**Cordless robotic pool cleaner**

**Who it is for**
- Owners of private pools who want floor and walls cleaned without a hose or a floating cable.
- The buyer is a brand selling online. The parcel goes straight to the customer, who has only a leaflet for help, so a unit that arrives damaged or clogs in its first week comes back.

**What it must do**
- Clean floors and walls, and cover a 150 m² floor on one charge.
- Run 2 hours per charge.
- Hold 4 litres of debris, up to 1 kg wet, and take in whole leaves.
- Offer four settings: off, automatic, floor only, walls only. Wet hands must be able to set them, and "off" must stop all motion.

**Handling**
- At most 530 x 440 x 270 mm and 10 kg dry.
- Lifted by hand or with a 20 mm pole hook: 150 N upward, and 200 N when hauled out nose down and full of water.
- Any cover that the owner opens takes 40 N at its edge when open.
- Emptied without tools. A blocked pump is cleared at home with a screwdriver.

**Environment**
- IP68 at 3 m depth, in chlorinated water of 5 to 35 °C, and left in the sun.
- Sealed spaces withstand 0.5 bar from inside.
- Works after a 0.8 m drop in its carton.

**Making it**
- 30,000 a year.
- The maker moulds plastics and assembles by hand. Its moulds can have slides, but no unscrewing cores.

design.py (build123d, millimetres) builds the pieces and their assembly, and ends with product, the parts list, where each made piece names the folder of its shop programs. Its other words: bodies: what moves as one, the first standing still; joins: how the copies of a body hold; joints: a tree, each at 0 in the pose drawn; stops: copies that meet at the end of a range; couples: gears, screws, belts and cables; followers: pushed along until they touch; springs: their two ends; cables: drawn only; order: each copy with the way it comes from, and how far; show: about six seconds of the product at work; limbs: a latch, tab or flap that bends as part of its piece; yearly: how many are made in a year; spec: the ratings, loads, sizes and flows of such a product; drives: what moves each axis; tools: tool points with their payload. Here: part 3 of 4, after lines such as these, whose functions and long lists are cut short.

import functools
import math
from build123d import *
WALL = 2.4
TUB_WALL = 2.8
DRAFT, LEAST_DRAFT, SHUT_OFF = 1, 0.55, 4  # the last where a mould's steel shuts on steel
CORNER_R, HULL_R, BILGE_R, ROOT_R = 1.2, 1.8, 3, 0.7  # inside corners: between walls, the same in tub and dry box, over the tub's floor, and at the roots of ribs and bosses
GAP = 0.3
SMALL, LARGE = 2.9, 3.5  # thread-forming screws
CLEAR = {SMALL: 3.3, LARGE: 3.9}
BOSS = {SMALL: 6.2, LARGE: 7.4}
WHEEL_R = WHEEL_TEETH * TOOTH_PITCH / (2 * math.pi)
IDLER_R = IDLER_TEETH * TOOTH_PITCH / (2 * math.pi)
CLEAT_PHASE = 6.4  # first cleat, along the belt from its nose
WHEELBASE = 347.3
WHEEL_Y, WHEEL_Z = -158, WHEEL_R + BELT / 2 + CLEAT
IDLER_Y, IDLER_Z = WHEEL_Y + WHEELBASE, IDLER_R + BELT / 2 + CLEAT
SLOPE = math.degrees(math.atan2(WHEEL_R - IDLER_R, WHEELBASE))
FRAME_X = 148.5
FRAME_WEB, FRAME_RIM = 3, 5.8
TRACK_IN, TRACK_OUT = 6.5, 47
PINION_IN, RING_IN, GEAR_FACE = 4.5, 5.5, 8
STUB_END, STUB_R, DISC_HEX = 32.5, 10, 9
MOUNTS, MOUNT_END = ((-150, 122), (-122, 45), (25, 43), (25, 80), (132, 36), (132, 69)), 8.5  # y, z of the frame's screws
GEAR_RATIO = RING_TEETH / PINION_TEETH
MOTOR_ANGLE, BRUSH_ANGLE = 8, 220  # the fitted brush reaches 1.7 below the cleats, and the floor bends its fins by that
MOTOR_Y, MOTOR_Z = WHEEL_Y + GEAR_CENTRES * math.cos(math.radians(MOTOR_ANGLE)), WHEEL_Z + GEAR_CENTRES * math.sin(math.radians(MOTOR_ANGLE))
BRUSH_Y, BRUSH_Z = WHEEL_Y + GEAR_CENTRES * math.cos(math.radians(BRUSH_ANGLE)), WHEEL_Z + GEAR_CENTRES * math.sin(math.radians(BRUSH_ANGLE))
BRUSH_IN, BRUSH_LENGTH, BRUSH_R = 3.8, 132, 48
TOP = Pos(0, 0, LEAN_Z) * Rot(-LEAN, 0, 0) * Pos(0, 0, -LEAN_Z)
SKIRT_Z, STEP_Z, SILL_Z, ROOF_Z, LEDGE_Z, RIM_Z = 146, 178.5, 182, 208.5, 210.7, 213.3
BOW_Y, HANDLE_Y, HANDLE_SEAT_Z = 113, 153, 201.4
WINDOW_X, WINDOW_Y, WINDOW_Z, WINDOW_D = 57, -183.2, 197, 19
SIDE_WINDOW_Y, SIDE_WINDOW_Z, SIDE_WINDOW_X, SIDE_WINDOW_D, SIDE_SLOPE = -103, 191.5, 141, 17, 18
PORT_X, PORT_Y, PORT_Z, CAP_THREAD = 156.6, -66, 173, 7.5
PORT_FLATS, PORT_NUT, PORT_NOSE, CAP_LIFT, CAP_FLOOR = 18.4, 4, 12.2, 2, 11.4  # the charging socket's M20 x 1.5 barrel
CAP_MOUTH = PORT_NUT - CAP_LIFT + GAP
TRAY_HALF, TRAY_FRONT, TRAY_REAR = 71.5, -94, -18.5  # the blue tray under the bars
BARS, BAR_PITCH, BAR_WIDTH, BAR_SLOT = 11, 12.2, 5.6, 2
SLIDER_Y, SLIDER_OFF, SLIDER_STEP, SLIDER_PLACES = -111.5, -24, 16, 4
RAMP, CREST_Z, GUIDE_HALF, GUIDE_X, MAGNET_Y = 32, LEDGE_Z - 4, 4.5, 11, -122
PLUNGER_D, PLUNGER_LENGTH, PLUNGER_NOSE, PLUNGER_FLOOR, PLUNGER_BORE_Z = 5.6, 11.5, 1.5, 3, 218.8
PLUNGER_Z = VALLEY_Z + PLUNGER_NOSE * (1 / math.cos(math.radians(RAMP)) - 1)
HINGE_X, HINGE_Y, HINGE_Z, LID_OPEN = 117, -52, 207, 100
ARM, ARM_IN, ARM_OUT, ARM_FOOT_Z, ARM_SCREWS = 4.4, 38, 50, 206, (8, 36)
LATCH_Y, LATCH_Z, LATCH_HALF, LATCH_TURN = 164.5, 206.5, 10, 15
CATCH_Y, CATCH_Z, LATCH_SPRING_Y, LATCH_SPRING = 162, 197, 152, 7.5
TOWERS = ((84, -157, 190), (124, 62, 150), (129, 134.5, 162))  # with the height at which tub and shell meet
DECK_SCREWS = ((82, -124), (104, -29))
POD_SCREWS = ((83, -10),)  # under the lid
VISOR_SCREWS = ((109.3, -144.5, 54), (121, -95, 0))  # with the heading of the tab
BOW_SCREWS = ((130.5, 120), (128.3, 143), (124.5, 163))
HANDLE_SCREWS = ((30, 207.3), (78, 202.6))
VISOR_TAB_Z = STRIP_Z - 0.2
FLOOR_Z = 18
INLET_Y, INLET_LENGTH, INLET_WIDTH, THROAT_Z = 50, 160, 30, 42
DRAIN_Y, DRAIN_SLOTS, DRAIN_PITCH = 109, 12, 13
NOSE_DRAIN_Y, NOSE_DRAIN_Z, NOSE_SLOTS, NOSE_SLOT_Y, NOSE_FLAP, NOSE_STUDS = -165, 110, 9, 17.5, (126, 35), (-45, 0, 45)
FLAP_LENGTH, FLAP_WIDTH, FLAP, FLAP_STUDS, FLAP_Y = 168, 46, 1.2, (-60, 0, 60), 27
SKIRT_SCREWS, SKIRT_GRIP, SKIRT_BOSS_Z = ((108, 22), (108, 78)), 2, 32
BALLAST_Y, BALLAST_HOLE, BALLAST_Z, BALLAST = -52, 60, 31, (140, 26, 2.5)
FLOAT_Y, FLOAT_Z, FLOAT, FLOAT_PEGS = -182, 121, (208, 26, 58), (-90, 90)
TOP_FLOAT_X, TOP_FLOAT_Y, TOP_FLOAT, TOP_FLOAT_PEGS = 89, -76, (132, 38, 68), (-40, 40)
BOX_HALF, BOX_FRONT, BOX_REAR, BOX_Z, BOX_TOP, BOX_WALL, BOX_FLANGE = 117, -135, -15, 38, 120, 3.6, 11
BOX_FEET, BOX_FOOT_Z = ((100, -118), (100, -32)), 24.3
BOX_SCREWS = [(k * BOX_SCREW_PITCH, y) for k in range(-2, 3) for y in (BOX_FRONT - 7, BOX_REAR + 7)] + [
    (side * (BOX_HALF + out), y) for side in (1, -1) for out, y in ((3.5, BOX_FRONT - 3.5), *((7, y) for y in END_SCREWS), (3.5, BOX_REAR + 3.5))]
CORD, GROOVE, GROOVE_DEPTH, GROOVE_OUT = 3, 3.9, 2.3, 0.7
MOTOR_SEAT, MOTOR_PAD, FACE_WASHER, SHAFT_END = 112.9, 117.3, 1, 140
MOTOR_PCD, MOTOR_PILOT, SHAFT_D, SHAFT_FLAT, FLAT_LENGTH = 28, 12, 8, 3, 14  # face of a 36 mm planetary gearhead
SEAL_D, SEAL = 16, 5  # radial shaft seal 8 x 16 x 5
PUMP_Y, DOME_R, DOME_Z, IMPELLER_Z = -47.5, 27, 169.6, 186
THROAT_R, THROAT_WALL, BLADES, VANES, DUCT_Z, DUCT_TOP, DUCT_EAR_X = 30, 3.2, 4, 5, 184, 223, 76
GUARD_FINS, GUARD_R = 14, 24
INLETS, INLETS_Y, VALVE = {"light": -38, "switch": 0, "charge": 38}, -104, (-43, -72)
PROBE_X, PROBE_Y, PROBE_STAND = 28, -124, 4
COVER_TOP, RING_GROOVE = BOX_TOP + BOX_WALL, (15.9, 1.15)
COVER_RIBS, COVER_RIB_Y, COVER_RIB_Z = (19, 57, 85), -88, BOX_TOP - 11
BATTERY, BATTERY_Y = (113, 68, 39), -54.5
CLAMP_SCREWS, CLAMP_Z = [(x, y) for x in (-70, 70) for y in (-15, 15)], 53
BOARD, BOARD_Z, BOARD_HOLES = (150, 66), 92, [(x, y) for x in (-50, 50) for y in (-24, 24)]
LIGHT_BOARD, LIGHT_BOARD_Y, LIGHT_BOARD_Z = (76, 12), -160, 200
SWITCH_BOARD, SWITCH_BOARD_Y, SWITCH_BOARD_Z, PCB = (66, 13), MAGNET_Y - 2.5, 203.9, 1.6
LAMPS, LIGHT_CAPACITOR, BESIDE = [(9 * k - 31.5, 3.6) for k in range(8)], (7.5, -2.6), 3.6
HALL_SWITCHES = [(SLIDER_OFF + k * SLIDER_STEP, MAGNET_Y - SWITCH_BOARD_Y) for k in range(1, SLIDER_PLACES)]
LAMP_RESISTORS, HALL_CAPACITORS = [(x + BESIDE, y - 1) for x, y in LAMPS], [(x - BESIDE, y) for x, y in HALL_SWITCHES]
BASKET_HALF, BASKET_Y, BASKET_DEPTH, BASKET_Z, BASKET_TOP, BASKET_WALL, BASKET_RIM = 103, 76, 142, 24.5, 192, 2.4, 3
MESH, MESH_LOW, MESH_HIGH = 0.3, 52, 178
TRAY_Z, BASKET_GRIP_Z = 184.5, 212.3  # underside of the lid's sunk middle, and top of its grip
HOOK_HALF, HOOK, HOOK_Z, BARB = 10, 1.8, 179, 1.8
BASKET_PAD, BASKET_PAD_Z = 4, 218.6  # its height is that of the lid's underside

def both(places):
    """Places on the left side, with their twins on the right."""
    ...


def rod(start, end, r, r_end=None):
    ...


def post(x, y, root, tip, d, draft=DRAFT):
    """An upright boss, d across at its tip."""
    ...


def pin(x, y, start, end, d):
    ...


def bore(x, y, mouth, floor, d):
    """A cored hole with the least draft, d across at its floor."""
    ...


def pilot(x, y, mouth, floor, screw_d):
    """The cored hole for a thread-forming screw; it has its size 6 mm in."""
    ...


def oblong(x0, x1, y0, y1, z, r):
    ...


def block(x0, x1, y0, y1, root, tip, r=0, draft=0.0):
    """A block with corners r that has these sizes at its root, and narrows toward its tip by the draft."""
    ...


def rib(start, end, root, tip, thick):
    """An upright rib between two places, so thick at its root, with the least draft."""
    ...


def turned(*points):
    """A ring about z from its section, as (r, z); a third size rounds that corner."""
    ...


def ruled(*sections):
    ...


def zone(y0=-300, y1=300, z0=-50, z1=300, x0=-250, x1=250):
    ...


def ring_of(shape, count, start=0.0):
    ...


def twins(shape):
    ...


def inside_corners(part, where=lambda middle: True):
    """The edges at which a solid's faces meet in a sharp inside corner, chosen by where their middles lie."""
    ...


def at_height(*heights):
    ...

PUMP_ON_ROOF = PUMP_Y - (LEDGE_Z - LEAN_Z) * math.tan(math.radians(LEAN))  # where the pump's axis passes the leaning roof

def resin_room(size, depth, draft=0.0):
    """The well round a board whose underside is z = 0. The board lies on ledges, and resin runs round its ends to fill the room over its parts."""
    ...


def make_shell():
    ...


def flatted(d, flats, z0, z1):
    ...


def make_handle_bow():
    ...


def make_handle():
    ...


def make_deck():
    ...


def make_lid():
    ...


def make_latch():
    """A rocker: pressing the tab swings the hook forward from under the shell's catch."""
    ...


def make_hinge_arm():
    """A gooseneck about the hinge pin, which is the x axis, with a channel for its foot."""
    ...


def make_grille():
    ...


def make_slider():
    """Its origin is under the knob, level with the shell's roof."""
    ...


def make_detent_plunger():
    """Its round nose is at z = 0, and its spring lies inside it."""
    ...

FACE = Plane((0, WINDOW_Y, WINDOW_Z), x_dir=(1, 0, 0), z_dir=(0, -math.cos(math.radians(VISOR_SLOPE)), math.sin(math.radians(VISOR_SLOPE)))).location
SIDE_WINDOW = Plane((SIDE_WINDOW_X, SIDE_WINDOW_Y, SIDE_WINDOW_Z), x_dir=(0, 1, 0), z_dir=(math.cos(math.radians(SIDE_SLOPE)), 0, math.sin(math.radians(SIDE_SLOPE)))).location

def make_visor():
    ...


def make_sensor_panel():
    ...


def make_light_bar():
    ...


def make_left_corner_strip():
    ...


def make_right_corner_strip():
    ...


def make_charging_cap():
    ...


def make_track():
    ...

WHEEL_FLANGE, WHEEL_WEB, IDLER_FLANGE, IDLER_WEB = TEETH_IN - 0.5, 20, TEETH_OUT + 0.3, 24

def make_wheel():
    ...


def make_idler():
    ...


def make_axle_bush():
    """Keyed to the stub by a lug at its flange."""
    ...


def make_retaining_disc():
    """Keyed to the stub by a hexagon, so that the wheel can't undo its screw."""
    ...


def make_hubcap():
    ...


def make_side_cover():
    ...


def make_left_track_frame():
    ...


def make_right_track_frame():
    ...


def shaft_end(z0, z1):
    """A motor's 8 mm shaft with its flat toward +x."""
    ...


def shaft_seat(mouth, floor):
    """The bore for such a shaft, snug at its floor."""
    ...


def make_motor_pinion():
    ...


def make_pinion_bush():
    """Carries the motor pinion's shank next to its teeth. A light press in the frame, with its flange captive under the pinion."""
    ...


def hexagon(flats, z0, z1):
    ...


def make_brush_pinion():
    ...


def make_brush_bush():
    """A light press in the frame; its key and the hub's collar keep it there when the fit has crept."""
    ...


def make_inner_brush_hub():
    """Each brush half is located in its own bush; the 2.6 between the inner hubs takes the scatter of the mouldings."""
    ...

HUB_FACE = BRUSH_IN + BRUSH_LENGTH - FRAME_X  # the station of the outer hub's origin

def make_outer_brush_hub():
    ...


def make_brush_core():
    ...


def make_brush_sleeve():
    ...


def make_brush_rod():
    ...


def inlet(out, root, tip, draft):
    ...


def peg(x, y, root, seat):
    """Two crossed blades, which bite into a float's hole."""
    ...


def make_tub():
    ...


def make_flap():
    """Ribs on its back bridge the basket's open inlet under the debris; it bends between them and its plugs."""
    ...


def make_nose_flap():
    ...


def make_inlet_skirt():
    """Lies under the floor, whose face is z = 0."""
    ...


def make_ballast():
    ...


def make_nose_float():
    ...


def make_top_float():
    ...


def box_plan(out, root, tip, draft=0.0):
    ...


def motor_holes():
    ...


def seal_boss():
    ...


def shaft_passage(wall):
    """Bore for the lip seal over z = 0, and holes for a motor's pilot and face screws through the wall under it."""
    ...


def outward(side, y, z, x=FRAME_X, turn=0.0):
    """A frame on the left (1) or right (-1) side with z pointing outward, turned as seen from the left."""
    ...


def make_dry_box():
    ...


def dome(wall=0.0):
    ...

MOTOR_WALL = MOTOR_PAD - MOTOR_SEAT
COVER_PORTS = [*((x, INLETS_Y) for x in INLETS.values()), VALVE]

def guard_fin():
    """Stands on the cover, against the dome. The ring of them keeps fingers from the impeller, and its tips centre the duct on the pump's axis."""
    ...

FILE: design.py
def make_box_cover():
    """Its ribs lie on the dry side, so that no water stands on it."""
    top, spigot = COVER_TOP, -BOX_WALL - GAP
    with BuildPart() as cover:
        add([box_plan(BOX_FLANGE, BOX_TOP, top, DRAFT), dome(), Pos(0, PUMP_Y, DOME_Z) * seal_boss()])
        fillet(inside_corners(cover.part, at_height(top)), CORNER_R)
        add(box_plan(spigot, BOX_TOP + 1, BOX_TOP - 2.5, 4) - box_plan(-BOX_WALL - 2.3, BOX_TOP - 3, BOX_TOP + 2))
        runs = [((x, BOX_FRONT - spigot + 0.6), (x, BOX_REAR + spigot - 0.6 if abs(x) > DOME_R else PUMP_Y - 10)) for x, in both([(x,) for x in COVER_RIBS])]
        add([rib(*run, BOX_TOP + 1, COVER_RIB_Z, 2.6) for run in (*runs, ((-BOX_HALF + 5, COVER_RIB_Y), (BOX_HALF - 5, COVER_RIB_Y)))])
        add(post(0, PUMP_Y, BOX_TOP + 1, BOX_TOP - 5, 2 * DOME_R - 0.2))
        add([Pos(0, PUMP_Y) * fin for fin in ring_of(guard_fin(), GUARD_FINS)])
        # the foot of the seal's boss stays square, so that the sealing washers beside it lie flat
        fillet(inside_corners(cover.part, lambda middle: BOX_TOP + 1 < middle.Z < DOME_Z + 1 and math.hypot(middle.X, middle.Y - PUMP_Y) > MOTOR_PCD / 2), ROOT_R)
        add([blade for x, y in both([(TOP_FLOAT_X, TOP_FLOAT_Y + u) for u in TOP_FLOAT_PEGS]) for blade in peg(x, y, top - 1, top)])
        add([post(x, PROBE_Y, top - 1, top + PROBE_STAND, 9.6) for x in (PROBE_X, -PROBE_X)])
        add(dome(BOX_WALL), mode=Mode.SUBTRACT)
        fillet(inside_corners(cover.part, at_height(DOME_Z - MOTOR_WALL)), CORNER_R)
        add([Pos(0, PUMP_Y, DOME_Z) * hole for hole in shaft_passage(MOTOR_WALL)], mode=Mode.SUBTRACT)
        add([pin(x, y, BOX_TOP - 1, top + 1, CLEAR[SMALL]) for x, y in BOX_SCREWS], mode=Mode.SUBTRACT)
        add([pin(x, y, z, top + 1, d) for x, y in COVER_PORTS for d, z in ((12.2, BOX_TOP - 1), (RING_GROOVE[0], top - RING_GROOVE[1]))], mode=Mode.SUBTRACT)
        add([bore(x, PROBE_Y, BOX_TOP - 1, top + PROBE_STAND + 0.1, 4.2) for x in (PROBE_X, -PROBE_X)], mode=Mode.SUBTRACT)
    return cover.part


def make_box_gasket():
    """A ring of 3 mm cord about z = 0."""
    with BuildPart() as gasket:
        path = oblong(-BOX_HALF - GROOVE_OUT, BOX_HALF + GROOVE_OUT, BOX_FRONT - GROOVE_OUT, BOX_REAR + GROOVE_OUT, 0, 7.5 + GROOVE_OUT)
        with BuildSketch(Plane(path @ 0, z_dir=path % 0)):
            Circle(CORD / 2)
        sweep(path=path)
    return gasket.part


PAD_Z = BOX_Z + BOX_WALL + BATTERY[2]


def battery_hat(wall=0.0):
    top, x = PAD_Z + 2.2 + WALL - wall, BATTERY[0] / 2 + 3.5 - wall
    return ruled(oblong(-x - 2, x + 2, -29.2 - wall, 29.2 + wall, CLAMP_Z - wall, 0), oblong(-x, x, -28.7 - wall, 28.7 + wall, top, 0))


def make_battery_clamp():
    """A bridge over the battery that also carries the main board."""
    with BuildPart() as clamp:
        add([battery_hat(), block(-76, 76, -22, 22, CLAMP_Z, CLAMP_Z + WALL, 4)])
        add([post(x, y, PAD_Z + 3.5, BOARD_Z, BOSS[SMALL]) for x, y in BOARD_HOLES])
        add(battery_hat(WALL), mode=Mode.SUBTRACT)
        add([pin(x, y, CLAMP_Z - 1, CLAMP_Z + 4, CLEAR[SMALL]) for x, y in CLAMP_SCREWS] + [pilot(x, y, BOARD_Z + 1, PAD_Z + 1, SMALL) for x, y in BOARD_HOLES], mode=Mode.SUBTRACT)
    return clamp.part


def foam_pad(length, width, thickness):
    with BuildPart() as pad:
        with BuildSketch():
            RectangleRounded(length, width, 4)
        extrude(amount=thickness)
    return pad.part


def make_battery_pad():
    return foam_pad(88, 50, 3)


def make_basket_pad():
    """Stuck under the lid, it presses the basket on the inlet against the flow; squeezed by a quarter."""
    return foam_pad(36, 12, BASKET_PAD)


def bare_board(size, holes=()):
    with BuildPart() as board:
        with BuildSketch():
            Rectangle(*size)
            if holes:
                with Locations(*holes):
                    Circle(1.6, mode=Mode.SUBTRACT)
        extrude(amount=PCB)
    return board.part


def make_main_board():
    return bare_board(BOARD, BOARD_HOLES)


def make_light_board():
    return bare_board(LIGHT_BOARD)


def make_switch_board():
    return bare_board(SWITCH_BOARD)


# ---- Pump
# 52 mm a turn. On walls 2600 rpm: 245 L/min at 3.7 kPa, for 0.11 N m and 0.016 in the seal. On the floor 2450 rpm: 231 L/min, for 0.114 N m in all.
BLADE_RISE, BLADE_TWIST = 9, 62


def twisted(points, z):
    return Solid.extrude_linear_with_rotation(Face(Wire.make_polygon([(x, y, z) for x, y in points])), (0, 0, z), (0, 0, BLADE_RISE), -BLADE_TWIST)


def make_impeller():
    """Turns anticlockwise as seen from above; its origin is the foot of the hub."""
    with BuildPart() as impeller:
        tip = THROAT_R - 1.2
        blade = twisted([(6.2, -1.5), (tip - 0.2, -3), (tip - 0.2, 3), (6.2, 1.5)], 2)
        add(ring_of(blade & zone(y1=0.3) & zone(y0=-0.3).rotate(Axis.Z, -BLADE_TWIST), BLADES))  # with blunt edges
        add(turned((0, 0), (7, 0), (7.55, 2), (7.41, FLAT_LENGTH + 2.4), (6.9, FLAT_LENGTH + 3), (0, FLAT_LENGTH + 3)))
        add([shaft_seat(-1, FLAT_LENGTH), pin(0, 0, 0, 20, 4.4)], mode=Mode.SUBTRACT)
    return impeller.part


VANE_Z = IMPELLER_Z + FLAT_LENGTH + 8


ON_ROOF = Pos(0, -PUMP_Y, 0) * TOP  # the upper body, as seen from the pump's axis


def duct_tray(wall=0.0):
    return block(-TRAY_HALF + wall, TRAY_HALF - wall, TRAY_FRONT - PUMP_Y + wall, TRAY_REAR - PUMP_Y - wall, LEDGE_Z - 2 - bool(wall), DUCT_TOP - wall, 25 - wall, DRAFT)


def make_duct():
    """Throat, guide vanes and the tray under the grille. The tray's rim lies on the shell's roof, free to follow the fins that centre the throat."""
    r, lip = THROAT_R, DUCT_Z
    with BuildPart() as duct:
        ears = block(-DUCT_EAR_X - 4.6, DUCT_EAR_X + 4.6, PUMP_ON_ROOF - 5, PUMP_ON_ROOF + 5, LEDGE_Z - 1, LEDGE_Z + WALL, 4, 4)
        add([duct_tray(), ON_ROOF * ears, ON_ROOF * post(0, PUMP_ON_ROOF, LEDGE_Z - 1, LEDGE_Z + WALL, 2 * r + 15, 4)])  # ears and a ledge behind the throat
        add([duct_tray(WALL), ON_ROOF * zone(z1=LEDGE_Z)], mode=Mode.SUBTRACT)
        add(post(0, 0, DUCT_TOP - 1, lip, 2 * (r + THROAT_WALL), 0.6))
        fillet(inside_corners(duct.part, at_height(DUCT_TOP - WALL)), CORNER_R)
        add(turned((0, lip - 1), (r + 2.8, lip - 1), (r + 0.8, lip + 2), (r + 0.2, lip + 5), (r, VANE_Z), (r + 0.2, DUCT_TOP - 0.8), (r + 1.2, DUCT_TOP + 1), (0, DUCT_TOP + 1)), mode=Mode.SUBTRACT)
        add(turned((0, VANE_Z), (9.4, VANE_Z), (9.1, DUCT_TOP), (7.7, DUCT_TOP), (7.4, VANE_Z + 2, CORNER_R), (0, VANE_Z + 2)))
        vane = ruled([(7.6, 0, VANE_Z), (10.2, 0, VANE_Z), (11.6, -r + 1, VANE_Z), (7.6, -r - 0.2, VANE_Z)],
                     [(8, -0.3, DUCT_TOP - 0.9), (9, -0.3, DUCT_TOP - 0.9), (9, -r, DUCT_TOP - 0.9), (8, -r - 0.3, DUCT_TOP - 0.9)])
        add(ring_of(vane, VANES, 90))
        # holes for the shell's pins, and vents for the air under the tray
        add(twins(pin(DUCT_EAR_X, 0, LEDGE_Z - 2, LEDGE_Z + 6, 4.4)) + twins(pin(5 * BAR_PITCH - 3, -30, DUCT_TOP - 4, DUCT_TOP + 1, 2.5)), mode=Mode.SUBTRACT)
    return duct.part


# ---- Basket. Its origin is on the floor under its middle.
def basket_body(wall, top=BASKET_TOP):
    body = block(-BASKET_HALF + wall, BASKET_HALF - wall, -BASKET_DEPTH / 2 + wall, BASKET_DEPTH / 2 - wall, top, BASKET_Z + wall, 12 - wall, DRAFT)
    y, half = FLAP_Y - BASKET_Y, INLET_LENGTH / 2 + 5
    return body - block(-half - wall, half + wall, y - 5 - wall, INLET_Y - BASKET_Y + INLET_WIDTH / 2 + 3.5 + wall, THROAT_Z + wall * TUB_WALL / BASKET_WALL, BASKET_Z - 1, 4 + wall, -2)


def basket_rim(root, tip, out=BASKET_RIM):
    return block(-BASKET_HALF - out, BASKET_HALF + out, -BASKET_DEPTH / 2 - out, BASKET_DEPTH / 2 + out, root, tip, 12 + out)


def windows(width, count, low, high, rows):
    """Edges of a grid of windows between 6 mm bars."""
    wide, tall = (width + 6) / count, (high - low + 6) / rows
    return [(i * wide - width / 2, (i + 1) * wide - 6 - width / 2, low + k * tall, low + (k + 1) * tall - 6) for i in range(count) for k in range(rows)]


MESH_LONG, MESH_SHORT, MESH_LAP = 2 * BASKET_HALF - 38, BASKET_DEPTH - 38, 4


def make_basket():
    with BuildPart() as basket:
        add([basket_body(0), basket_rim(BASKET_TOP - WALL, BASKET_TOP)])
        add([twin for y in (-7, 0, 7) for twin in twins(rib((BASKET_HALF - 1.5, y), (BASKET_HALF + BASKET_RIM, y), BASKET_TOP - 1, HOOK_Z, 2.2))])  # catches for the lid's hooks
        add(basket_body(BASKET_WALL), mode=Mode.SUBTRACT)
        add([block(a, b, -100, 100, low, high) for a, b, low, high in windows(MESH_LONG, 4, MESH_LOW, MESH_HIGH, 2)], mode=Mode.SUBTRACT)
        add([block(-130, 130, a, b, low, high) for a, b, low, high in windows(MESH_SHORT, 2, MESH_LOW, MESH_HIGH, 2)], mode=Mode.SUBTRACT)
        add(Pos(0, -BASKET_Y) * inlet(0, THROAT_Z - 1, THROAT_Z + 4, 0), mode=Mode.SUBTRACT)  # one open slot, which leaves pass whole
        add([pin(x, FLAP_Y - BASKET_Y, THROAT_Z - 1, THROAT_Z + 4, 4) for x in FLAP_STUDS], mode=Mode.SUBTRACT)
    return basket.part


LID_MESH = (2 * BASKET_HALF - 16, BASKET_DEPTH - 16)


def basket_grip(wall=0.0, half=8.0, top=BASKET_GRIP_Z, draft=DRAFT):
    foot = TRAY_Z + 1 - 2 * bool(wall)
    wide = half + (top - foot) * math.tan(math.radians(draft))
    return ruled(oblong(wall - 54, 54 - wall, -wide, wide, foot, 0), oblong(wall - 47, 47 - wall, -half, half, top, 0))


def finger_room():
    return basket_grip(3, 8.4, BASKET_GRIP_Z - 5.4, SHUT_OFF)


def hook_lean(z):
    """How much wider than at their barbs the lid's hooks and their slots are at a height."""
    return (z - HOOK_Z) * math.tan(math.radians(SHUT_OFF))


def hook_wide(side, by=0.0):
    """A side view in x and z, as wide as the hooks, at both ends of the lid."""
    return twins(ruled(*([(x, way * (HOOK_HALF + by + hook_lean(z)), z) for x, z in side] for way in (-1, 1))))


def lid_tray(wall=0.0):
    x, y = BASKET_HALF - BASKET_WALL - GAP - wall, BASKET_DEPTH / 2 - BASKET_WALL - GAP - wall
    return block(-x, x, -y, y, BASKET_TOP + (WALL + 1 if wall else 0.5), TRAY_Z + wall, 9.3 - wall, 2)


def make_basket_lid():
    """A sunk tray. The grip and its gussets make a truss from hook to hook, and leave 20 mm for the fingers."""
    top, x = BASKET_TOP + WALL, BASKET_HALF + BASKET_RIM
    with BuildPart() as lid:
        add([basket_rim(BASKET_TOP, top), lid_tray()])
        add(lid_tray(2.2), mode=Mode.SUBTRACT)
        add(basket_grip())
        for y in (-6.6, 6.6):
            side = [(46, BASKET_GRIP_Z), (x - 7, top), (x - 7, TRAY_Z + 1), (53, TRAY_Z + 1)]
            add(twins(ruled(*([(u, y + way * (0.8 + (BASKET_GRIP_Z - z) / 100), z) for u, z in side] for way in (-1, 1)))))
        add([finger_room(), basket_grip(3.5, 5.6, BASKET_GRIP_Z - WALL)], mode=Mode.SUBTRACT)
        add([block(a, b, way * 16, way * (LID_MESH[1] / 2 - MESH_LAP), TRAY_Z - 1, TRAY_Z + 4) for a, b, _, _ in windows(LID_MESH[0] - 2 * MESH_LAP, 4, 0, 1, 1) for way in (1, -1)], mode=Mode.SUBTRACT)
        # two hooks under the basket's catches, each with a flared tab to pull it by
        under, out = HOOK_Z - 0.05, x + HOOK
        hook = [(x + 0.15, top), (out + 0.1, top), (out + 0.25, under - 4), (out + 5, under - 14), (x + 5, under - 14), (x + 0.4, under - 5.5), (x - BARB, under - 0.8), (x - BARB, under), (x + 0.03, under)]
        add(hook_wide(hook))
        add(twins(block(x - 3, out + 0.1, -HOOK_HALF - 8, HOOK_HALF + 8, BASKET_TOP, top) + block(x + 0.2, out + 0.1, -HOOK_HALF - 8, HOOK_HALF + 8, BASKET_TOP - 3, top)))
        inner, low, high = x - BARB - 0.1, BASKET_TOP - 1, top + 1
        add(hook_wide([(inner - hook_lean(low), low), (x + 0.15, low), (x + 0.25, high), (inner - hook_lean(high), high)], 0.1), mode=Mode.SUBTRACT)
    return lid.part


def mesh_panel(width, height):
    with BuildPart() as mesh:
        with BuildSketch():
            RectangleRounded(width, height, 2)
        extrude(amount=MESH)
    return mesh.part


def make_long_mesh():
    return mesh_panel(MESH_LONG + 2 * MESH_LAP, MESH_HIGH - MESH_LOW + 2 * MESH_LAP)


def make_short_mesh():
    return mesh_panel(MESH_SHORT + 2 * MESH_LAP, MESH_HIGH - MESH_LOW + 2 * MESH_LAP)


def make_lid_mesh():
    return mesh_panel(*LID_MESH)


# ---- Springs and bought parts
DETENT_SPRING_D, DETENT_SPRING = 3.6, PLUNGER_BORE_Z - PLUNGER_Z - PLUNGER_FLOOR


def coil(outer, wire, length):
    with BuildPart() as spring:
        add(turned((outer / 2 - wire, 0), (outer / 2, 0), (outer / 2, length), (outer / 2 - wire, length)))
    return spring.part


def make_latch_spring():
    return coil(5, 0.5, LATCH_SPRING)


def make_detent_spring():
    return coil(DETENT_SPRING_D, 0.4, DETENT_SPRING)


def bought(*shapes, less=()):
    with BuildPart() as part:
        add(list(shapes))
        if less:
            add(list(less), mode=Mode.SUBTRACT)
    return part.part


def screw(d, length, head, high, point=0.0):
    tip = [(d / 10, -length), (d / 2, point - length)] if point else [(d / 2, -length)]
    recess = ring_of(block(-0.3 * head, 0.3 * head, -0.4, 0.4, high * 0.45, high + 1), 4)[:2]
    return bought(turned((0, -length), *tip, (d / 2, 0), (head / 2, 0), (head / 2, high * 0.55), (head / 3, high), (0, high)), less=recess)


def tapping_screw(d, length):
    return screw(d, length, *{SMALL: (5.5, 2.4), LARGE: (6.6, 2.9)}[d], 0.8 * d)


def flat_ring(d, outer, high):
    return bought(pin(0, 0, 0, high, outer), less=[pin(0, 0, -1, high + 1, d)])


def nut(d, flats, high):
    return bought(hexagon(flats, 0, high), less=[pin(0, 0, -1, high + 1, d)])


DRIVE_LENGTH, PUMP_STEPS, FACE_HOLE, SHAFT_HOLE = 66, ((38, 6), (45, 56)), 6, 9
PROBE_SHANK = 13
ELBOW = (28, 28)  # reach and height of a plug's lead
DRIVE_SHAFT, PUMP_SHAFT = SHAFT_END - MOTOR_SEAT, IMPELLER_Z + FLAT_LENGTH - DOME_Z + MOTOR_WALL


def motor_case(*steps):
    """A motor's face is z = 0; steps are its diameters and where they end."""
    starts = [0, *(z for _, z in steps)]
    return bought(pin(0, 0, 0, 3, MOTOR_PILOT), *(pin(0, 0, -start, -z, d) for start, (d, z) in zip(starts, steps)),
                  less=[pin(0, 0, -16, 4, SHAFT_D + 0.06), *(pin(x, y, -FACE_HOLE, 1, 3) for x, y in motor_holes())])


def motor_shaft(length):
    return bought(pin(0, 0, -15.9, length - FLAT_LENGTH, SHAFT_D), shaft_end(length - FLAT_LENGTH, length), less=[pin(0, 0, length - SHAFT_HOLE, length + 1, 4)])


def heat_filler():
    """Fills the gap between the pump motor and the dome, which stands in the pump's inflow: 2.3 K/W for 8 to 10 W."""
    (_, step), (d, length) = PUMP_STEPS
    face = DOME_Z - MOTOR_WALL
    return bought(Pos(0, -PUMP_Y, -face) * dome(BOX_WALL) & zone(z0=BOX_TOP - 4 - face, z1=-step), less=[pin(0, 0, -length, 0, d)])


def battery():
    """Round cells in a sleeve."""
    with BuildPart() as pack:
        Box(*BATTERY, align=(Align.CENTER, Align.CENTER, Align.MIN))
        fillet(pack.edges(), 4)
    return pack.part


def lip_seal():
    return bought(turned((SHAFT_D / 2 - 0.1, 0.6), (5, 0), (SEAL_D / 2, 0), (SEAL_D / 2, SEAL), (5, SEAL), (SHAFT_D / 2 - 0.1, SEAL - 0.6)))


def inlet_socket():
    """A panel socket for an M12 plug; its hexagon lies on z = 0."""
    return bought(pin(0, 0, -11, 14, 12), hexagon(17, 0, 4))


def elbow_plug():
    """Its lead leaves toward -y."""
    return bought(pin(0, 0, 6, 19, 15), pin(0, 0, 19, ELBOW[1] + 6.5, 13.6), rod((0, 0, ELBOW[1]), (0, -ELBOW[0], ELBOW[1]), 6, 4.5), less=[pin(0, 0, 5, 14, 12)])


def relief_valve():
    return bought(pin(0, 0, -10, 0, 12), hexagon(17, 0, 4), pin(0, 0, 4, 9, 14))


def charging_socket():
    """Goes in from behind the wall, whose outer face is z = 0, and takes its nut and the cap on one thread."""
    barrel = flatted(20, PORT_FLATS, -WALL, CAP_LIFT + CAP_THREAD - 0.5) + pin(0, 0, 0, PORT_NOSE, 18) - pin(0, 0, 4, PORT_NOSE + 1, 12)
    return bought(pin(0, 0, -11, -WALL, 14), pin(0, 0, -WALL - 2.5, -WALL, 25), barrel, *(pin(x, 0, 3, 9.5, 2) for x in (-3, 3)))


def transducer(face, body):
    """Its face is z = 0."""
    return bought(pin(0, 0, -1.4, 0, face), pin(0, 0, -10, -1, body), less=[turned((face / 2 - 1.8, 1), (face / 2 - 1.8, -0.3), (face / 2 - 1.3, -0.3), (face / 2 - 1.3, 1))])


# x, y and diameter of the leads that leave the two potted boards
LIGHT_LEADS, SWITCH_LEAD = ((-23, -3.2, 4), (0.6, -3.2, 2), (14.6, -3.2, 2), (28.6, -3.2, 2)), (0, -3.4, 4)
CHIP_ALONG, CHIP_ACROSS, SOT_23 = (2.5, 1, 1), (1, 2.5, 1), (3.4, 3.1, 1.3)


def potting(size, leads, *parts):
    """Resin on both faces of a board, and round its parts: their places, with their length, width and height."""
    half, width = (v / 2 for v in size)
    bodies = [block(x - a / 2, x + a / 2, y - b / 2, y + b / 2, 1, PCB + high) for places, (a, b, high) in parts for x, y in places]
    return bought(*resin_room(size, 4.5), less=[block(-half, half, -width, width, 0, PCB), *bodies, *(pin(x, y, 0.5, -5, d + 0.1) for x, y, d in leads)])


# ---- Places
def mesh_turn(angle):
    """How a pinion at that angle stands when its teeth lie in the wheel's ring."""
    return angle + (WHEEL_TURN - angle) * GEAR_RATIO


WHEEL_TURN = 180 - SLOPE - math.degrees(CLEAT_PHASE / WHEEL_R)
IDLER_TURN = 90 - 2 * SLOPE + math.degrees((WHEEL_R * math.radians(90 + SLOPE) + WHEELBASE - CLEAT_PHASE) / IDLER_R)
HUBCAP_TURN = 57
SIDES, UNDER = (1, -1), Rot(180, 0, 0)
PUMP = Pos(0, PUMP_Y, DOME_Z)
PORT = TOP * outward(1, PORT_Y, PORT_Z, PORT_X)
LIGHT_WELL = TOP * Plane((0, LIGHT_BOARD_Y + PCB, LIGHT_BOARD_Z), x_dir=(1, 0, 0), z_dir=(0, -1, 0)).location
SWITCH_WELL = TOP * Pos(0, SWITCH_BOARD_Y, SWITCH_BOARD_Z)
KNOB, DETENT = TOP * Pos(SLIDER_OFF, SLIDER_Y, LEDGE_Z), TOP * Pos(SLIDER_OFF, SLIDER_Y, PLUNGER_Z)
BASKET = Pos(0, BASKET_Y, 0)
MOTOR_PLACES = [outward(side, MOTOR_Y, MOTOR_Z, MOTOR_PAD) for side in SIDES] + [PUMP]  # each on the outer face of the box's wall
MOTOR_FACE = Pos(0, 0, -MOTOR_WALL)
AXLE_PLACES = [(side, y, z) for y, z in ((WHEEL_Y, WHEEL_Z), (IDLER_Y, IDLER_Z)) for side in SIDES]


def on_motor(side, x=FRAME_X):
    return outward(side, MOTOR_Y, MOTOR_Z, x, mesh_turn(MOTOR_ANGLE))


def on_brush(side, x=FRAME_X):
    return outward(side, BRUSH_Y, BRUSH_Z, x, mesh_turn(BRUSH_ANGLE))


def basket_wall(turn, half):
    """The inner face of one of the basket's walls, in the middle of its windows."""
    return BASKET * Rot(0, 0, turn) * Pos(0, half - BASKET_WALL, BASKET_TOP) * Rot(90 - DRAFT, 0, 0) * Pos(0, (MESH_LOW + MESH_HIGH) / 2 - BASKET_TOP, 0)


if __name__ == "__main__":
    track, wheel, idler, hubcap, side_cover = make_track(), make_wheel(), make_idler(), make_hubcap(), make_side_cover()
    axle_bush, disc, motor_pinion, brush_pinion = make_axle_bush(), make_retaining_disc(), make_motor_pinion(), make_brush_pinion()
    sleeve, core, inner_hub, outer_hub, brush_bush = make_brush_sleeve(), make_brush_core(), make_inner_brush_hub(), make_outer_brush_hub(), make_brush_bush()
    arm, flap, top_float, pinion_bush = make_hinge_arm(), make_flap(), make_top_float(), make_pinion_bush()
    long_mesh, short_mesh = make_long_mesh(), make_short_mesh()
    body_screw, box_screw, trim_screw = tapping_screw(LARGE, 13), tapping_screw(SMALL, 13), tapping_screw(SMALL, 9.5)
    face_screw, shaft_screw = screw(3, 10, 5.6, 2.4), screw(4, 10, 8, 3.1)
    gearmotor, gearmotor_shaft = motor_case((36, 34), (35, DRIVE_LENGTH)), motor_shaft(DRIVE_SHAFT)
    seal, thin_nut, probe_nut = lip_seal(), nut(12, 18, 6), nut(4, 7, 3.2)
    socket, plug, inlet_seal = inlet_socket(), elbow_plug(), bought(Solid.make_torus(6.75, 0.75))
    face_washer, washer = flat_ring(3, 7, FACE_WASHER), flat_ring(4.3, 9, 0.8)
    probe = bought(pin(0, 0, -PROBE_SHANK, 0, 4), hexagon(8, 0, 3), pin(0, 0, 3, 10, 4))
    hinge_pin, sensor = bought(pin(0, 0, 0, 18, 4)), transducer(WINDOW_D, WINDOW_D)
    left_track, brush_middle = outward(1, WHEEL_Y, WHEEL_Z, turn=-SLOPE), BRUSH_IN + BRUSH_LENGTH / 2

    assembly = Compound(children=[
        Location() * make_tub(),  # Tub-1
        TOP * make_shell(),  # Shell-1
        TOP * make_handle_bow(),  # Handle bow-1
        TOP * make_handle(),  # Handle-1
        TOP * make_deck(),  # Deck-1
        TOP * make_grille(),  # Grille-1
        TOP * make_visor(),  # Visor-1
        TOP * make_sensor_panel(),  # Sensor panel-1
        TOP * make_light_bar(),  # Light bar-1
        TOP * make_left_corner_strip(),  # Left corner strip-1
        TOP * make_right_corner_strip(),  # Right corner strip-1
        *[TOP * FACE * Pos(side * WINDOW_X, 0, 0.8) * sensor for side in SIDES],  # Front sensor

        TOP * SIDE_WINDOW * Pos(0, 0, 0.8) * transducer(SIDE_WINDOW_D, 12),  # Side sensor-1
        LIGHT_WELL * make_light_board(),  # Light board-1
        LIGHT_WELL * potting(LIGHT_BOARD, LIGHT_LEADS, (LAMPS, CHIP_ALONG), ([*LAMP_RESISTORS, LIGHT_CAPACITOR], CHIP_ACROSS)),  # Light potting-1
        SWITCH_WELL * make_switch_board(),  # Switch board-1
        SWITCH_WELL * potting(SWITCH_BOARD, [SWITCH_LEAD], (HALL_SWITCHES, SOT_23), (HALL_CAPACITORS, CHIP_ACROSS)),  # Switch potting-1
        KNOB * make_slider(),  # Slider-1
        KNOB * Pos(0, MAGNET_Y - SLIDER_Y, 0.2) * bought(pin(0, 0, 0, 3, 6)),  # Magnet-1
        DETENT * make_detent_plunger(),  # Detent plunger-1
        DETENT * Pos(0, 0, PLUNGER_FLOOR) * make_detent_spring(),  # Detent spring-1
        PORT * charging_socket(),  # Charging socket-1
        PORT * flat_ring(20, 23.4, PORT_NUT),  # Socket nut-1
        PORT * Pos(0, 0, (PORT_NOSE + CAP_LIFT + CAP_FLOOR) / 2) * bought(Solid.make_torus(7.25, 0.75)),  # Cap seal-1
        PORT * Pos(0, 0, CAP_LIFT) * make_charging_cap(),  # Charging cap-1
        TOP * make_lid(),  # Lid-1
        TOP * Pos(0, BASKET_Y, BASKET_PAD_Z - BASKET_PAD) * make_basket_pad(),  # Basket pad-1
        *[TOP * Pos(side * HINGE_X, HINGE_Y, HINGE_Z) * arm for side in SIDES],  # Hinge arm
        *[TOP * outward(side, HINGE_Y, HINGE_Z, HINGE_X - 9) * hinge_pin for side in SIDES],  # Hinge pin
        TOP * make_latch(),  # Latch-1
        TOP * outward(1, LATCH_Y, LATCH_Z, -14) * bought(pin(0, 0, 0, 28, 3)),  # Latch pin-1
        TOP * Pos(0, LATCH_SPRING_Y, LATCH_Z - 1) * make_latch_spring(),  # Latch spring-1
        outward(1, WHEEL_Y, WHEEL_Z) * make_left_track_frame(),  # Left track frame-1
        outward(-1, WHEEL_Y, WHEEL_Z) * make_right_track_frame(),  # Right track frame-1
        left_track * track,  # Track-1
        Pos(-2 * FRAME_X - TRACK_IN - TRACK_OUT, 0, 0) * left_track * track,  # Track-2
        *[outward(side, WHEEL_Y, WHEEL_Z, turn=WHEEL_TURN) * wheel for side in SIDES],  # Wheel
        *[outward(side, WHEEL_Y, WHEEL_Z, turn=HUBCAP_TURN) * hubcap for side in SIDES],  # Hubcap
        *[outward(side, IDLER_Y, IDLER_Z, turn=IDLER_TURN) * idler for side in SIDES],  # Idler
        *[outward(*axle) * axle_bush for axle in AXLE_PLACES],  # Axle bush
        *[outward(*axle, FRAME_X + STUB_END) * disc for axle in AXLE_PLACES],  # Retaining disc
        *[outward(side, WHEEL_Y, WHEEL_Z, turn=-SLOPE) * side_cover for side in SIDES],  # Side cover
        *[on_motor(side) * motor_pinion for side in SIDES],  # Motor pinion
        *[outward(side, MOTOR_Y, MOTOR_Z) * pinion_bush for side in SIDES],  # Pinion bush
        *[on_brush(side) * brush_pinion for side in SIDES],  # Brush pinion
        *[outward(side, BRUSH_Y, BRUSH_Z) * brush_bush for side in SIDES],  # Brush bush
        *[on_brush(side, FRAME_X + HUB_FACE) * outer_hub for side in SIDES],  # Outer brush hub
        *[on_brush(-side, -BRUSH_IN) * inner_hub for side in SIDES],  # Inner brush hub
        *[on_brush(side, brush_middle) * core for side in SIDES],  # Brush core
        *[on_brush(-side, -brush_middle) * sleeve for side in SIDES],  # Brush sleeve
        on_brush(1, 0) * make_brush_rod(),  # Brush rod-1
        Location() * make_dry_box(),  # Dry box-1
        Location() * make_box_cover(),  # Box cover-1
        Pos(0, 0, BOX_TOP - GROOVE_DEPTH / 2) * make_box_gasket(),  # Box gasket-1
        *[place * MOTOR_FACE * gearmotor for place in MOTOR_PLACES[:2]],  # Drive motor
        *[on_motor(side, MOTOR_SEAT) * gearmotor_shaft for side in SIDES],  # Drive shaft
        PUMP * MOTOR_FACE * motor_case(*PUMP_STEPS),  # Pump motor-1
        PUMP * MOTOR_FACE * motor_shaft(PUMP_SHAFT),  # Pump shaft-1
        PUMP * MOTOR_FACE * heat_filler(),  # Heat filler-1
        *[place * seal for place in MOTOR_PLACES],  # Shaft seal
        Pos(0, PUMP_Y, IMPELLER_Z) * make_impeller(),  # Impeller-1
        Pos(0, PUMP_Y, 0) * make_duct(),  # Duct-1
        Pos(0, BATTERY_Y, BOX_Z + BOX_WALL) * battery(),  # Battery-1
        Pos(0, BATTERY_Y, PAD_Z) * make_battery_pad(),  # Battery pad-1
        Pos(0, BATTERY_Y, 0) * make_battery_clamp(),  # Battery clamp-1
        Pos(0, BATTERY_Y, BOARD_Z) * make_main_board(),  # Main board-1
        Pos(INLETS["light"], INLETS_Y, COVER_TOP) * socket,  # Light inlet-1
        Pos(INLETS["switch"], INLETS_Y, COVER_TOP) * socket,  # Switch inlet-1
        Pos(INLETS["charge"], INLETS_Y, COVER_TOP) * socket,  # Charge inlet-1
        Pos(INLETS["light"], INLETS_Y, COVER_TOP) * plug,  # Light plug-1
        Pos(INLETS["switch"], INLETS_Y, COVER_TOP) * plug,  # Switch plug-1
        Pos(INLETS["charge"], INLETS_Y, COVER_TOP) * plug,  # Charge plug-1
        Pos(*VALVE, COVER_TOP) * relief_valve(),  # Relief valve-1
        *[Pos(x, y, COVER_TOP - RING_GROOVE[1] / 2) * inlet_seal for x, y in COVER_PORTS],  # Inlet seal
        *[Pos(x, y, BOX_TOP - 6) * thin_nut for x, y in COVER_PORTS],  # Lock nut
        *[Pos(side * PROBE_X, PROBE_Y, COVER_TOP + PROBE_STAND) * probe for side in SIDES],  # Water probe
        *[Pos(side * PROBE_X, PROBE_Y, BOX_TOP - 3.2) * probe_nut for side in SIDES],  # Probe nut
        BASKET * make_basket(),  # Basket-1
        BASKET * make_basket_lid(),  # Basket lid-1
        *[basket_wall(turn, BASKET_DEPTH / 2) * long_mesh for turn in (0, 180)],  # Long mesh
        *[basket_wall(turn, BASKET_HALF) * short_mesh for turn in (90, 270)],  # Short mesh
        BASKET * Pos(0, 0, TRAY_Z - MESH) * make_lid_mesh(),  # Lid mesh-1
        Pos(0, FLAP_Y, THROAT_Z + TUB_WALL) * flap,  # Flap-1
        Pos(0, DRAIN_Y, FLOOR_Z) * Rot(0, 180, 0) * flap,  # Flap-2
        Pos(0, NOSE_DRAIN_Y, NOSE_DRAIN_Z) * UNDER * make_nose_flap(),  # Nose flap-1
        Pos(0, INLET_Y, FLOOR_Z) * make_inlet_skirt(),  # Inlet skirt-1
        Pos(0, BALLAST_Y, BALLAST_Z) * make_ballast(),  # Ballast-1
        Pos(0, FLOAT_Y, FLOAT_Z) * make_nose_float(),  # Nose float-1
        *[Pos(side * TOP_FLOAT_X, TOP_FLOAT_Y, COVER_TOP) * Rot(0, 0, 90) * top_float for side in SIDES],  # Top float
        *[TOP * Pos(x, y, z - WALL) * UNDER * body_screw for x, y, z in both(TOWERS)],  # Shell screw
        *[TOP * Pos(x, y, STEP_Z - WALL) * UNDER * body_screw for x, y in both(BOW_SCREWS)],  # Bow screw
        *[outward(side, y, z, FRAME_X + MOUNT_END + FRAME_WEB) * body_screw for side in SIDES for y, z in MOUNTS],  # Frame screw
        *[outward(*axle, FRAME_X + STUB_END + 2.5) * body_screw for axle in AXLE_PLACES],  # Axle screw
        *[on_brush(side, FRAME_X + PINION_IN + GEAR_FACE) * body_screw for side in SIDES],  # Brush screw
        *[Pos(x, y, BOX_FOOT_Z - TUB_WALL) * UNDER * body_screw for x, y in both(BOX_FEET)],  # Foot screw
        *[Pos(x, y, FLOOR_Z - SKIRT_GRIP - 0.8) * washer for x, y in both(SKIRT_SCREWS)],  # Skirt washer
        *[Pos(x, y, FLOOR_Z - SKIRT_GRIP - 0.8) * UNDER * body_screw for x, y in both(SKIRT_SCREWS)],  # Skirt screw
        *[Pos(x, y, BALLAST_Z + BALLAST[2]) * body_screw for x, y in both([(BALLAST_HOLE, BALLAST_Y)])],  # Ballast screw
        *[Pos(x, y, COVER_TOP) * box_screw for x, y in BOX_SCREWS],  # Cover screw
        *[Pos(x, BATTERY_Y + y, CLAMP_Z + WALL) * trim_screw for x, y in CLAMP_SCREWS],  # Clamp screw
        *[Pos(x, BATTERY_Y + y, BOARD_Z + PCB) * trim_screw for x, y in BOARD_HOLES],  # Board screw
        *[TOP * Pos(x, y, HANDLE_SEAT_Z - WALL) * UNDER * trim_screw for x, y in both(HANDLE_SCREWS)],  # Handle screw
        *[TOP * Pos(x, y, VISOR_TAB_Z - WALL) * UNDER * trim_screw for x, y, _ in both(VISOR_SCREWS)],  # Visor screw
        *[TOP * Pos(x, y, LEDGE_Z + WALL) * trim_screw for x, y in both(POD_SCREWS)],  # Grille screw
        *[TOP * Pos(x, y, ARM_FOOT_Z - 3) * UNDER * trim_screw for x, y in both([(HINGE_X, y) for y in ARM_SCREWS])],  # Arm screw
        *[TOP * Pos(x, y, ROOF_Z) * UNDER * trim_screw for x, y in both(DECK_SCREWS)],  # Deck screw
        *[place * Pos(x, y, 0) * face_washer for place in MOTOR_PLACES for x, y in motor_holes()],  # Face washer
        *[place * Pos(x, y, FACE_WASHER) * face_screw for place in MOTOR_PLACES for x, y in motor_holes()],  # Face screw
        *[on_motor(side, SHAFT_END + 3) * shaft_screw for side in SIDES],  # Shaft screw
        Pos(0, PUMP_Y, IMPELLER_Z + FLAT_LENGTH + 3) * shaft_screw,  # Shaft screw-3
    ])


# ---- The product
def made(name, material, finish, **more):
    return {name: {"folder": name.lower().replace(" ", "_"), "material": material, "finish": finish, **more}}


def copies(name, *numbers):
    """Copies by their numbers, or all of them by their count."""
    return [f"{name}-{k}" for k in (numbers if len(numbers) > 1 else range(1, numbers[0] + 1))]


def put(names, way=None, travel=None, **more):
    step = {"put": [names] if isinstance(names, str) else names, **more}
    return step | ({"from": list(way), "travel": travel} if way else {})


def at(place):
    return [round(v, 3) for v in place.position]


def toward(place, way=(0, 0, 1)):
    return [round(v, 5) for v in (place * Pos(*way)).position - place.position]


def thread(male, d, pitch, start, end):
    return {"male": male, "d": d, "pitch": pitch, "from": list(start), "to": list(end)}


X, Y, Z, DOWN = (1, 0, 0), (0, 1, 0), (0, 0, 1), (0, 0, -1)
UP, BELOW, AHEAD = toward(TOP), toward(TOP, DOWN), toward(TOP, (0, -1, 0))
BLACK, GREY, BLUE, WHITE = "#1d1d1f plastic", "#333335 plastic", "#1690f0 plastic", "white plastic"
DRIVE = "brushless motor with Hall sensors and planetary gearhead 36 mm, 24 V 10 W, 27:1, 122 rpm, 0.65 N m; pilot and shaft to order"
PUMP_MOTOR = "brushless motor 45 mm, 24 V 40 W, 2800 rpm, 0.14 N m; face and shaft to order"
FACE_THREADS = [thread(False, 3, 0.5, (x, y, 0), (x, y, -FACE_HOLE)) for x, y in motor_holes()]
STAINLESS = {"material": "stainless steel 316"}
POLES = {"Light": "8-pole 2 A", "Switch": "12-pole 1.5 A", "Charge": "4-pole 4 A"}  # no plug fits another's socket

PIECES = {
    **made("Tub", "ASA", BLACK), **made("Shell", "ASA", GREY), **made("Handle bow", "ASA", GREY), **made("Handle", "PC-ABS", BLUE),
    **made("Deck", "ASA", GREY), **made("Lid", "ASA", GREY), **made("Grille", "ASA", BLACK), **made("Visor", "PC", "#0e0e10 plastic"),
    **made("Sensor panel", "PC", "#58585c plastic"), **made("Light bar", "PC", "#10e850 plastic"),  # the bar is opal, and has this colour when lit
    **made("Left corner strip", "PC", "#30b4ff plastic"), **made("Right corner strip", "PC", "#30b4ff plastic"),
    **made("Slider", "acetal (POM)", BLACK), **made("Detent plunger", "PA6", WHITE),
    **made("Latch", "acetal (POM)", "#2aa4f8 plastic"), **made("Hinge arm", "PA6-GF30", BLACK),
    **made("Charging cap", "PP", BLACK, threads=[thread(False, 20, 1.5, (0, 0, CAP_MOUTH), (0, 0, CAP_THREAD))]),
    **made("Latch spring", "stainless steel 316", "stainless steel"), **made("Detent spring", "stainless steel 316", "stainless steel"),
    **made("Left track frame", "ASA", BLACK), **made("Right track frame", "ASA", BLACK), **made("Side cover", "ASA", BLACK), **made("Hubcap", "ASA", BLACK),
    **made("Track", "TPU", "#303032 rubber"), **made("Wheel", "acetal (POM)", BLACK), **made("Idler", "acetal (POM)", BLACK),
    **made("Axle bush", "HDPE", WHITE), **made("Retaining disc", "PBT-GF30", GREY), **made("Motor pinion", "PBT-GF30", WHITE), **made("Brush pinion", "PBT-GF30", WHITE),
    **made("Pinion bush", "HDPE", WHITE), **made("Brush bush", "HDPE", BLUE), **made("Outer brush hub", "acetal (POM)", BLUE), **made("Inner brush hub", "acetal (POM)", BLUE),
    **made("Brush core", "ABS", BLACK), **made("Brush sleeve", "TPE", "#262628 rubber"), **made("Brush rod", "stainless steel 316", "stainless steel"),
    **made("Dry box", "PC-ABS V0", BLACK), **made("Box cover", "PC-ABS V0", BLACK), **made("Box gasket", "silicone", "#d8622a rubber"),
    **made("Impeller", "PA6-GF30", BLUE), **made("Duct", "ASA", "#3c96f4 plastic"),
    **made("Battery clamp", "ABS V0", BLACK), **made("Battery pad", "foam", "black foam"),
    **made("Main board", "FR4", "green"), **made("Light board", "FR4", "green"), **made("Switch board", "FR4", "green"),
    **made("Basket", "PP", WHITE), **made("Basket lid", "PP", WHITE),
    # woven PP filter cloth with 150 micron openings, heat-sealed to its frame in a jig; drawn as plain sheet
    **made("Long mesh", "PP", "#b8bcc0 plastic"), **made("Short mesh", "PP", "#b8bcc0 plastic"), **made("Lid mesh", "PP", "#b8bcc0 plastic"),
    **made("Flap", "silicone", "#505054 rubber"), **made("Nose flap", "silicone", "#505054 rubber"), **made("Inlet skirt", "TPE", "black rubber"),
    **made("Ballast", "stainless steel 316", "stainless steel"), **made("Basket pad", "foam", "black foam"),
    # rigid closed-cell EPP of 100 g/L, which keeps its volume at 3 m of depth
    **made("Nose float", "foam", "white foam"), **made("Top float", "foam", "white foam"),
    "Drive motor": {"bought": DRIVE, "finish": "steel", "material": "steel", "grams": 400, "threads": FACE_THREADS},
    "Drive shaft": {"bought": DRIVE, **STAINLESS, "grams": 17, "threads": [thread(False, 4, 0.7, (0, 0, DRIVE_SHAFT), (0, 0, DRIVE_SHAFT - SHAFT_HOLE))]},
    "Pump motor": {"bought": PUMP_MOTOR, "finish": "black paint", "material": "steel", "grams": 470, "threads": FACE_THREADS},
    "Pump shaft": {"bought": PUMP_MOTOR, **STAINLESS, "grams": 20, "threads": [thread(False, 4, 0.7, (0, 0, PUMP_SHAFT), (0, 0, PUMP_SHAFT - SHAFT_HOLE))]},
    "Shaft seal": {"bought": "radial shaft seal 8 x 16 x 5, double lip, stainless spring", "material": "rubber NBR", "finish": "black rubber", "grams": 2},
    "Battery": {"bought": "lithium-ion battery pack 6S2P 18650, 22.2 V 7.0 Ah, with protection board and thermistor", "finish": "#2a5cb0 plastic", "grams": 658},
    "Front sensor": {"bought": "underwater ultrasonic range sensor 19 mm, 3.3 V, pulse output, potted with its lead, IP68", "material": "PC", "finish": GREY, "grams": 6},
    "Side sensor": {"bought": "underwater ultrasonic range sensor 17 mm, 3.3 V, pulse output, potted with its lead, IP68", "material": "PC", "finish": GREY, "grams": 4},
    "Charging socket": {"bought": "two-pin charging socket 30 V 3 A, IP68, rear mounting, M20 x 1.5 with two flats, with moulded-on lead", "material": "PBT-GF30", "finish": BLACK, "grams": 12,
                        "threads": [thread(True, 20, 1.5, (0, 0, -WALL), (0, 0, CAP_LIFT + CAP_THREAD - 0.5))]},
    # slotted for a pin spanner, and drawn plain
    "Socket nut": {"bought": "ring nut M20 x 1.5 x 4 for the charging socket", "material": "PBT-GF30", "finish": BLACK, "grams": 1, "threads": [thread(False, 20, 1.5, (0, 0, 0), (0, 0, PORT_NUT))]},
    "Relief valve": {"bought": "pressure relief valve for battery housings, M12 x 1.5, opens outward at 0.6 bar, IP68", "material": "PBT-GF30", "finish": BLACK, "grams": 5,
                     "threads": [thread(True, 12, 1.5, (0, 0, 0), (0, 0, -10))]},
    "Heat filler": {"bought": "thermal gap filler, two-part silicone, 1.5 W/m K", "material": "silicone", "finish": "#d8a0b0 rubber", "grams": 20},
    "Water probe": {"bought": "water probe M4, stainless, with bonded seal", **STAINLESS, "grams": 3, "threads": [thread(True, 4, 0.7, (0, 0, 0), (0, 0, -PROBE_SHANK))]},
    "Light potting": {"bought": "potting resin, clear polyurethane", "material": "polyurethane resin", "finish": "clear", "grams": 8},
    "Switch potting": {"bought": "potting resin, polyurethane", "material": "polyurethane resin", "finish": BLACK, "grams": 7},
    **{f"{name} inlet": {"bought": f"panel socket M12, {poles}, IP68, with leads; panel thread M12 x 1.5", **STAINLESS, "grams": 14,
                         "threads": [thread(True, 12, 1.5, (0, 0, 0), (0, 0, -11)), thread(True, 12, 1, (0, 0, 4), (0, 0, 14))]} for name, poles in POLES.items()},
    **{f"{name} plug": {"bought": f"elbow plug M12, {poles}, IP68, moulded on its lead", "material": "PBT-GF30", "finish": BLACK, "grams": 16,
                        "threads": [thread(False, 12, 1, (0, 0, 6), (0, 0, 14))]} for name, poles in POLES.items()},
    "Inlet seal": {"bought": "ORING 12x1.5", "material": "rubber EPDM"}, "Skirt washer": {"bought": "ISO7089 M4", **STAINLESS},
    "Face washer": {"bought": "bonded sealing washer M3, 7 x 1, stainless with EPDM lip", **STAINLESS, "grams": 0.2},
    "Lock nut": {"bought": "ISO4035 M12x1.5", **STAINLESS}, "Probe nut": {"bought": "ISO4032 M4", **STAINLESS},
    "Cap seal": {"bought": "ORING 13x1.5", "material": "silicone"},
    "Magnet": {"bought": "MAGNET 6x3"},  # the epoxy-coated kind
    "Hinge pin": {"bought": "ISO2338 4x18", **STAINLESS},
    "Latch pin": {"bought": "grooved pin ISO 8745 3 x 28", **STAINLESS, "grams": 1.6},  # its grooves bite into one lug of the lid; drawn plain
    **{f"{name} screw": {"bought": "TAPPING 3.5x13", **STAINLESS} for name in ("Shell", "Bow", "Frame", "Axle", "Brush", "Foot", "Skirt", "Ballast")},
    **{f"{name} screw": {"bought": "TAPPING 2.9x9.5", **STAINLESS} for name in ("Clamp", "Board", "Handle", "Visor", "Grille", "Arm", "Deck")},
    "Cover screw": {"bought": "TAPPING 2.9x13", **STAINLESS},
    # both bought with a nylon locking patch
    "Face screw": {"bought": "ISO7045 M3x10", **STAINLESS}, "Shaft screw": {"bought": "ISO7045 M4x10", **STAINLESS},
}

HANDS = (("left", 1, 1), ("right", 2, -1))  # name, number of the copies, side
BODIES, JOINTS, COUPLES, DRIVES = {"frame": ["Tub-1"]}, [], [], []
JOINS = [["Sensor panel-1", "Visor-1", "glue"], ["Left corner strip-1", "Visor-1", "glue"], ["Right corner strip-1", "Visor-1", "glue"], ["Side sensor-1", "Visor-1", "glue"],
         ["Light bar-1", "Shell-1", "glue"], ["Light bar-1", "Sensor panel-1", "glue"], ["Light potting-1", "Light bar-1", "glue"], ["Light potting-1", "Light board-1", "glue"],
         ["Switch potting-1", "Shell-1", "glue"], ["Switch potting-1", "Switch board-1", "glue"], ["Magnet-1", "Slider-1", "press"], ["Latch pin-1", "Lid-1", "press"],
         ["Shaft seal-3", "Box cover-1", "press"], ["Basket lid-1", "Basket-1", "snap"], ["Lid mesh-1", "Basket lid-1", "weld"], ["Flap-1", "Basket-1", "snap"], ["Flap-2", "Tub-1", "snap"],
         ["Battery pad-1", "Battery clamp-1", "glue"], ["Basket pad-1", "Lid-1", "glue"], ["Nose flap-1", "Tub-1", "snap"], ["Nose float-1", "Tub-1", "press"],
         ["Heat filler-1", "Box cover-1", "glue"]]
for hand, k, side in HANDS:
    frame = f"{hand.title()} track frame-1"
    # The rod lies free in both brush halves, and is counted with the left one; the track runs round, and is counted with the frame
    BODIES |= {f"{hand} wheel": [f"Wheel-{k}", f"Hubcap-{k}"], f"{hand} idler": [f"Idler-{k}"], f"{hand} pinion": [f"Motor pinion-{k}", f"Drive shaft-{k}", f"Shaft screw-{k}"],
               f"{hand} brush": [f"{name}-{k}" for name in ("Outer brush hub", "Inner brush hub", "Brush core", "Brush sleeve", "Brush pinion", "Brush screw")] + ["Brush rod-1"] * (k == 1)}
    JOINTS += [{"name": f"{hand} {name}", "type": "hinge", "on": "frame", "moves": f"{hand} {name}", "at": [side * x, y, z], "axis": X} for name, x, y, z in (
        ("wheel", FRAME_X + WHEEL_WEB, WHEEL_Y, WHEEL_Z), ("idler", FRAME_X + IDLER_WEB, IDLER_Y, IDLER_Z), ("pinion", MOTOR_SEAT, MOTOR_Y, MOTOR_Z), ("brush", FRAME_X, BRUSH_Y, BRUSH_Z))]
    COUPLES += [{"follows": f"{hand} pinion", "drive": f"{hand} wheel", "ratio": GEAR_RATIO, "between": [f"Motor pinion-{k}", f"Wheel-{k}"]},
                {"follows": f"{hand} brush", "drive": f"{hand} wheel", "ratio": GEAR_RATIO, "between": [f"Brush pinion-{k}", f"Wheel-{k}"]},
                {"follows": f"{hand} idler", "drive": f"{hand} wheel", "between": [f"Idler-{k}", f"Wheel-{k}"], "belt": f"Track-{k}"}]
    # 0.65 N m and, on 22.2 V, 113 rpm at the gearhead, through 82 : 18 at 90%: 0.185 m/s on the floor
    DRIVES += [{"joint": f"{hand} wheel", "by": [f"Drive motor-{k}", f"Drive shaft-{k}"], "rated": 2.6, "peak": 5.8, "speed": 148, "brake": False}]
    JOINS += [[f"Hubcap-{k}", f"Wheel-{k}", "snap"], [f"Side cover-{k}", frame, "snap"], [f"Brush bush-{k}", frame, "press"], [f"Shaft seal-{k}", "Dry box-1", "press"],
              [f"Outer brush hub-{k}", f"Brush core-{k}", "snap"], [f"Inner brush hub-{k}", f"Brush core-{k}", "snap"],
              [f"Pinion bush-{k}", frame, "press"], [f"Top float-{k}", "Box cover-1", "press"],
              [f"Front sensor-{k}", "Sensor panel-1", "glue"], [f"Long mesh-{k}", "Basket-1", "weld"], [f"Short mesh-{k}", "Basket-1", "weld"]]

BODIES |= {"impeller": ["Impeller-1", "Pump shaft-1", "Shaft screw-3"], "lid": ["Lid-1", "Basket pad-1", "Latch pin-1", "Latch spring-1", *copies("Hinge arm", 2), *copies("Arm screw", 4)],
           "latch": ["Latch-1"], "slider": ["Slider-1", "Magnet-1", "Detent spring-1"], "plunger": ["Detent plunger-1"], "cap": ["Charging cap-1", "Cap seal-1"],
           "basket": ["Basket-1", "Basket lid-1", "Lid mesh-1", "Flap-1", *copies("Long mesh", 2), *copies("Short mesh", 2)]}
SLIDER_TRAVEL = (SLIDER_PLACES - 1) * SLIDER_STEP
JOINTS += [{"name": "impeller", "type": "hinge", "on": "frame", "moves": "impeller", "at": at(PUMP), "axis": Z},
           {"name": "lid", "type": "hinge", "on": "frame", "moves": "lid", "at": at(TOP * Pos(0, HINGE_Y, HINGE_Z)), "axis": X, "range": [0, LID_OPEN], "after": {"latch": LATCH_TURN}, "holds_by": "hand"},
           {"name": "latch", "type": "hinge", "on": "lid", "moves": "latch", "at": at(TOP * Pos(0, LATCH_Y, LATCH_Z)), "axis": [-1, 0, 0], "range": [0, LATCH_TURN]},
           {"name": "mode", "type": "slide", "on": "frame", "moves": "slider", "at": at(KNOB), "axis": X, "range": [0, SLIDER_TRAVEL], "holds_by": ["Detent plunger-1", "Shell-1"]},
           {"name": "detent", "type": "slide", "on": "slider", "moves": "plunger", "at": at(DETENT), "axis": UP, "range": [0, 5]},
           {"name": "cap", "type": "screw", "on": "frame", "moves": "cap", "at": at(PORT), "axis": X, "pitch": 1.5, "range": [0, 1800], "comes_out": True},
           {"name": "basket", "type": "slide", "on": "frame", "moves": "basket", "at": [0, BASKET_Y, THROAT_Z], "axis": Z, "range": [0, 190], "comes_out": True, "after": {"lid": LID_OPEN}, "holds_by": "hand"}]
DRIVES += [{"joint": "impeller", "by": ["Pump motor-1", "Pump shaft-1"], "rated": 0.14, "peak": 0.2, "speed": 15500, "brake": False}]  # 2600 rpm on 22.2 V


def face_steps(k, out):
    """The sealing washers and screws of a motor."""
    return [put(copies(name, *range(4 * k - 3, 4 * k + 1)), out, 20) for name in ("Face washer", "Face screw")]


DRY_BOX_STEPS = [put("Dry box-1")]
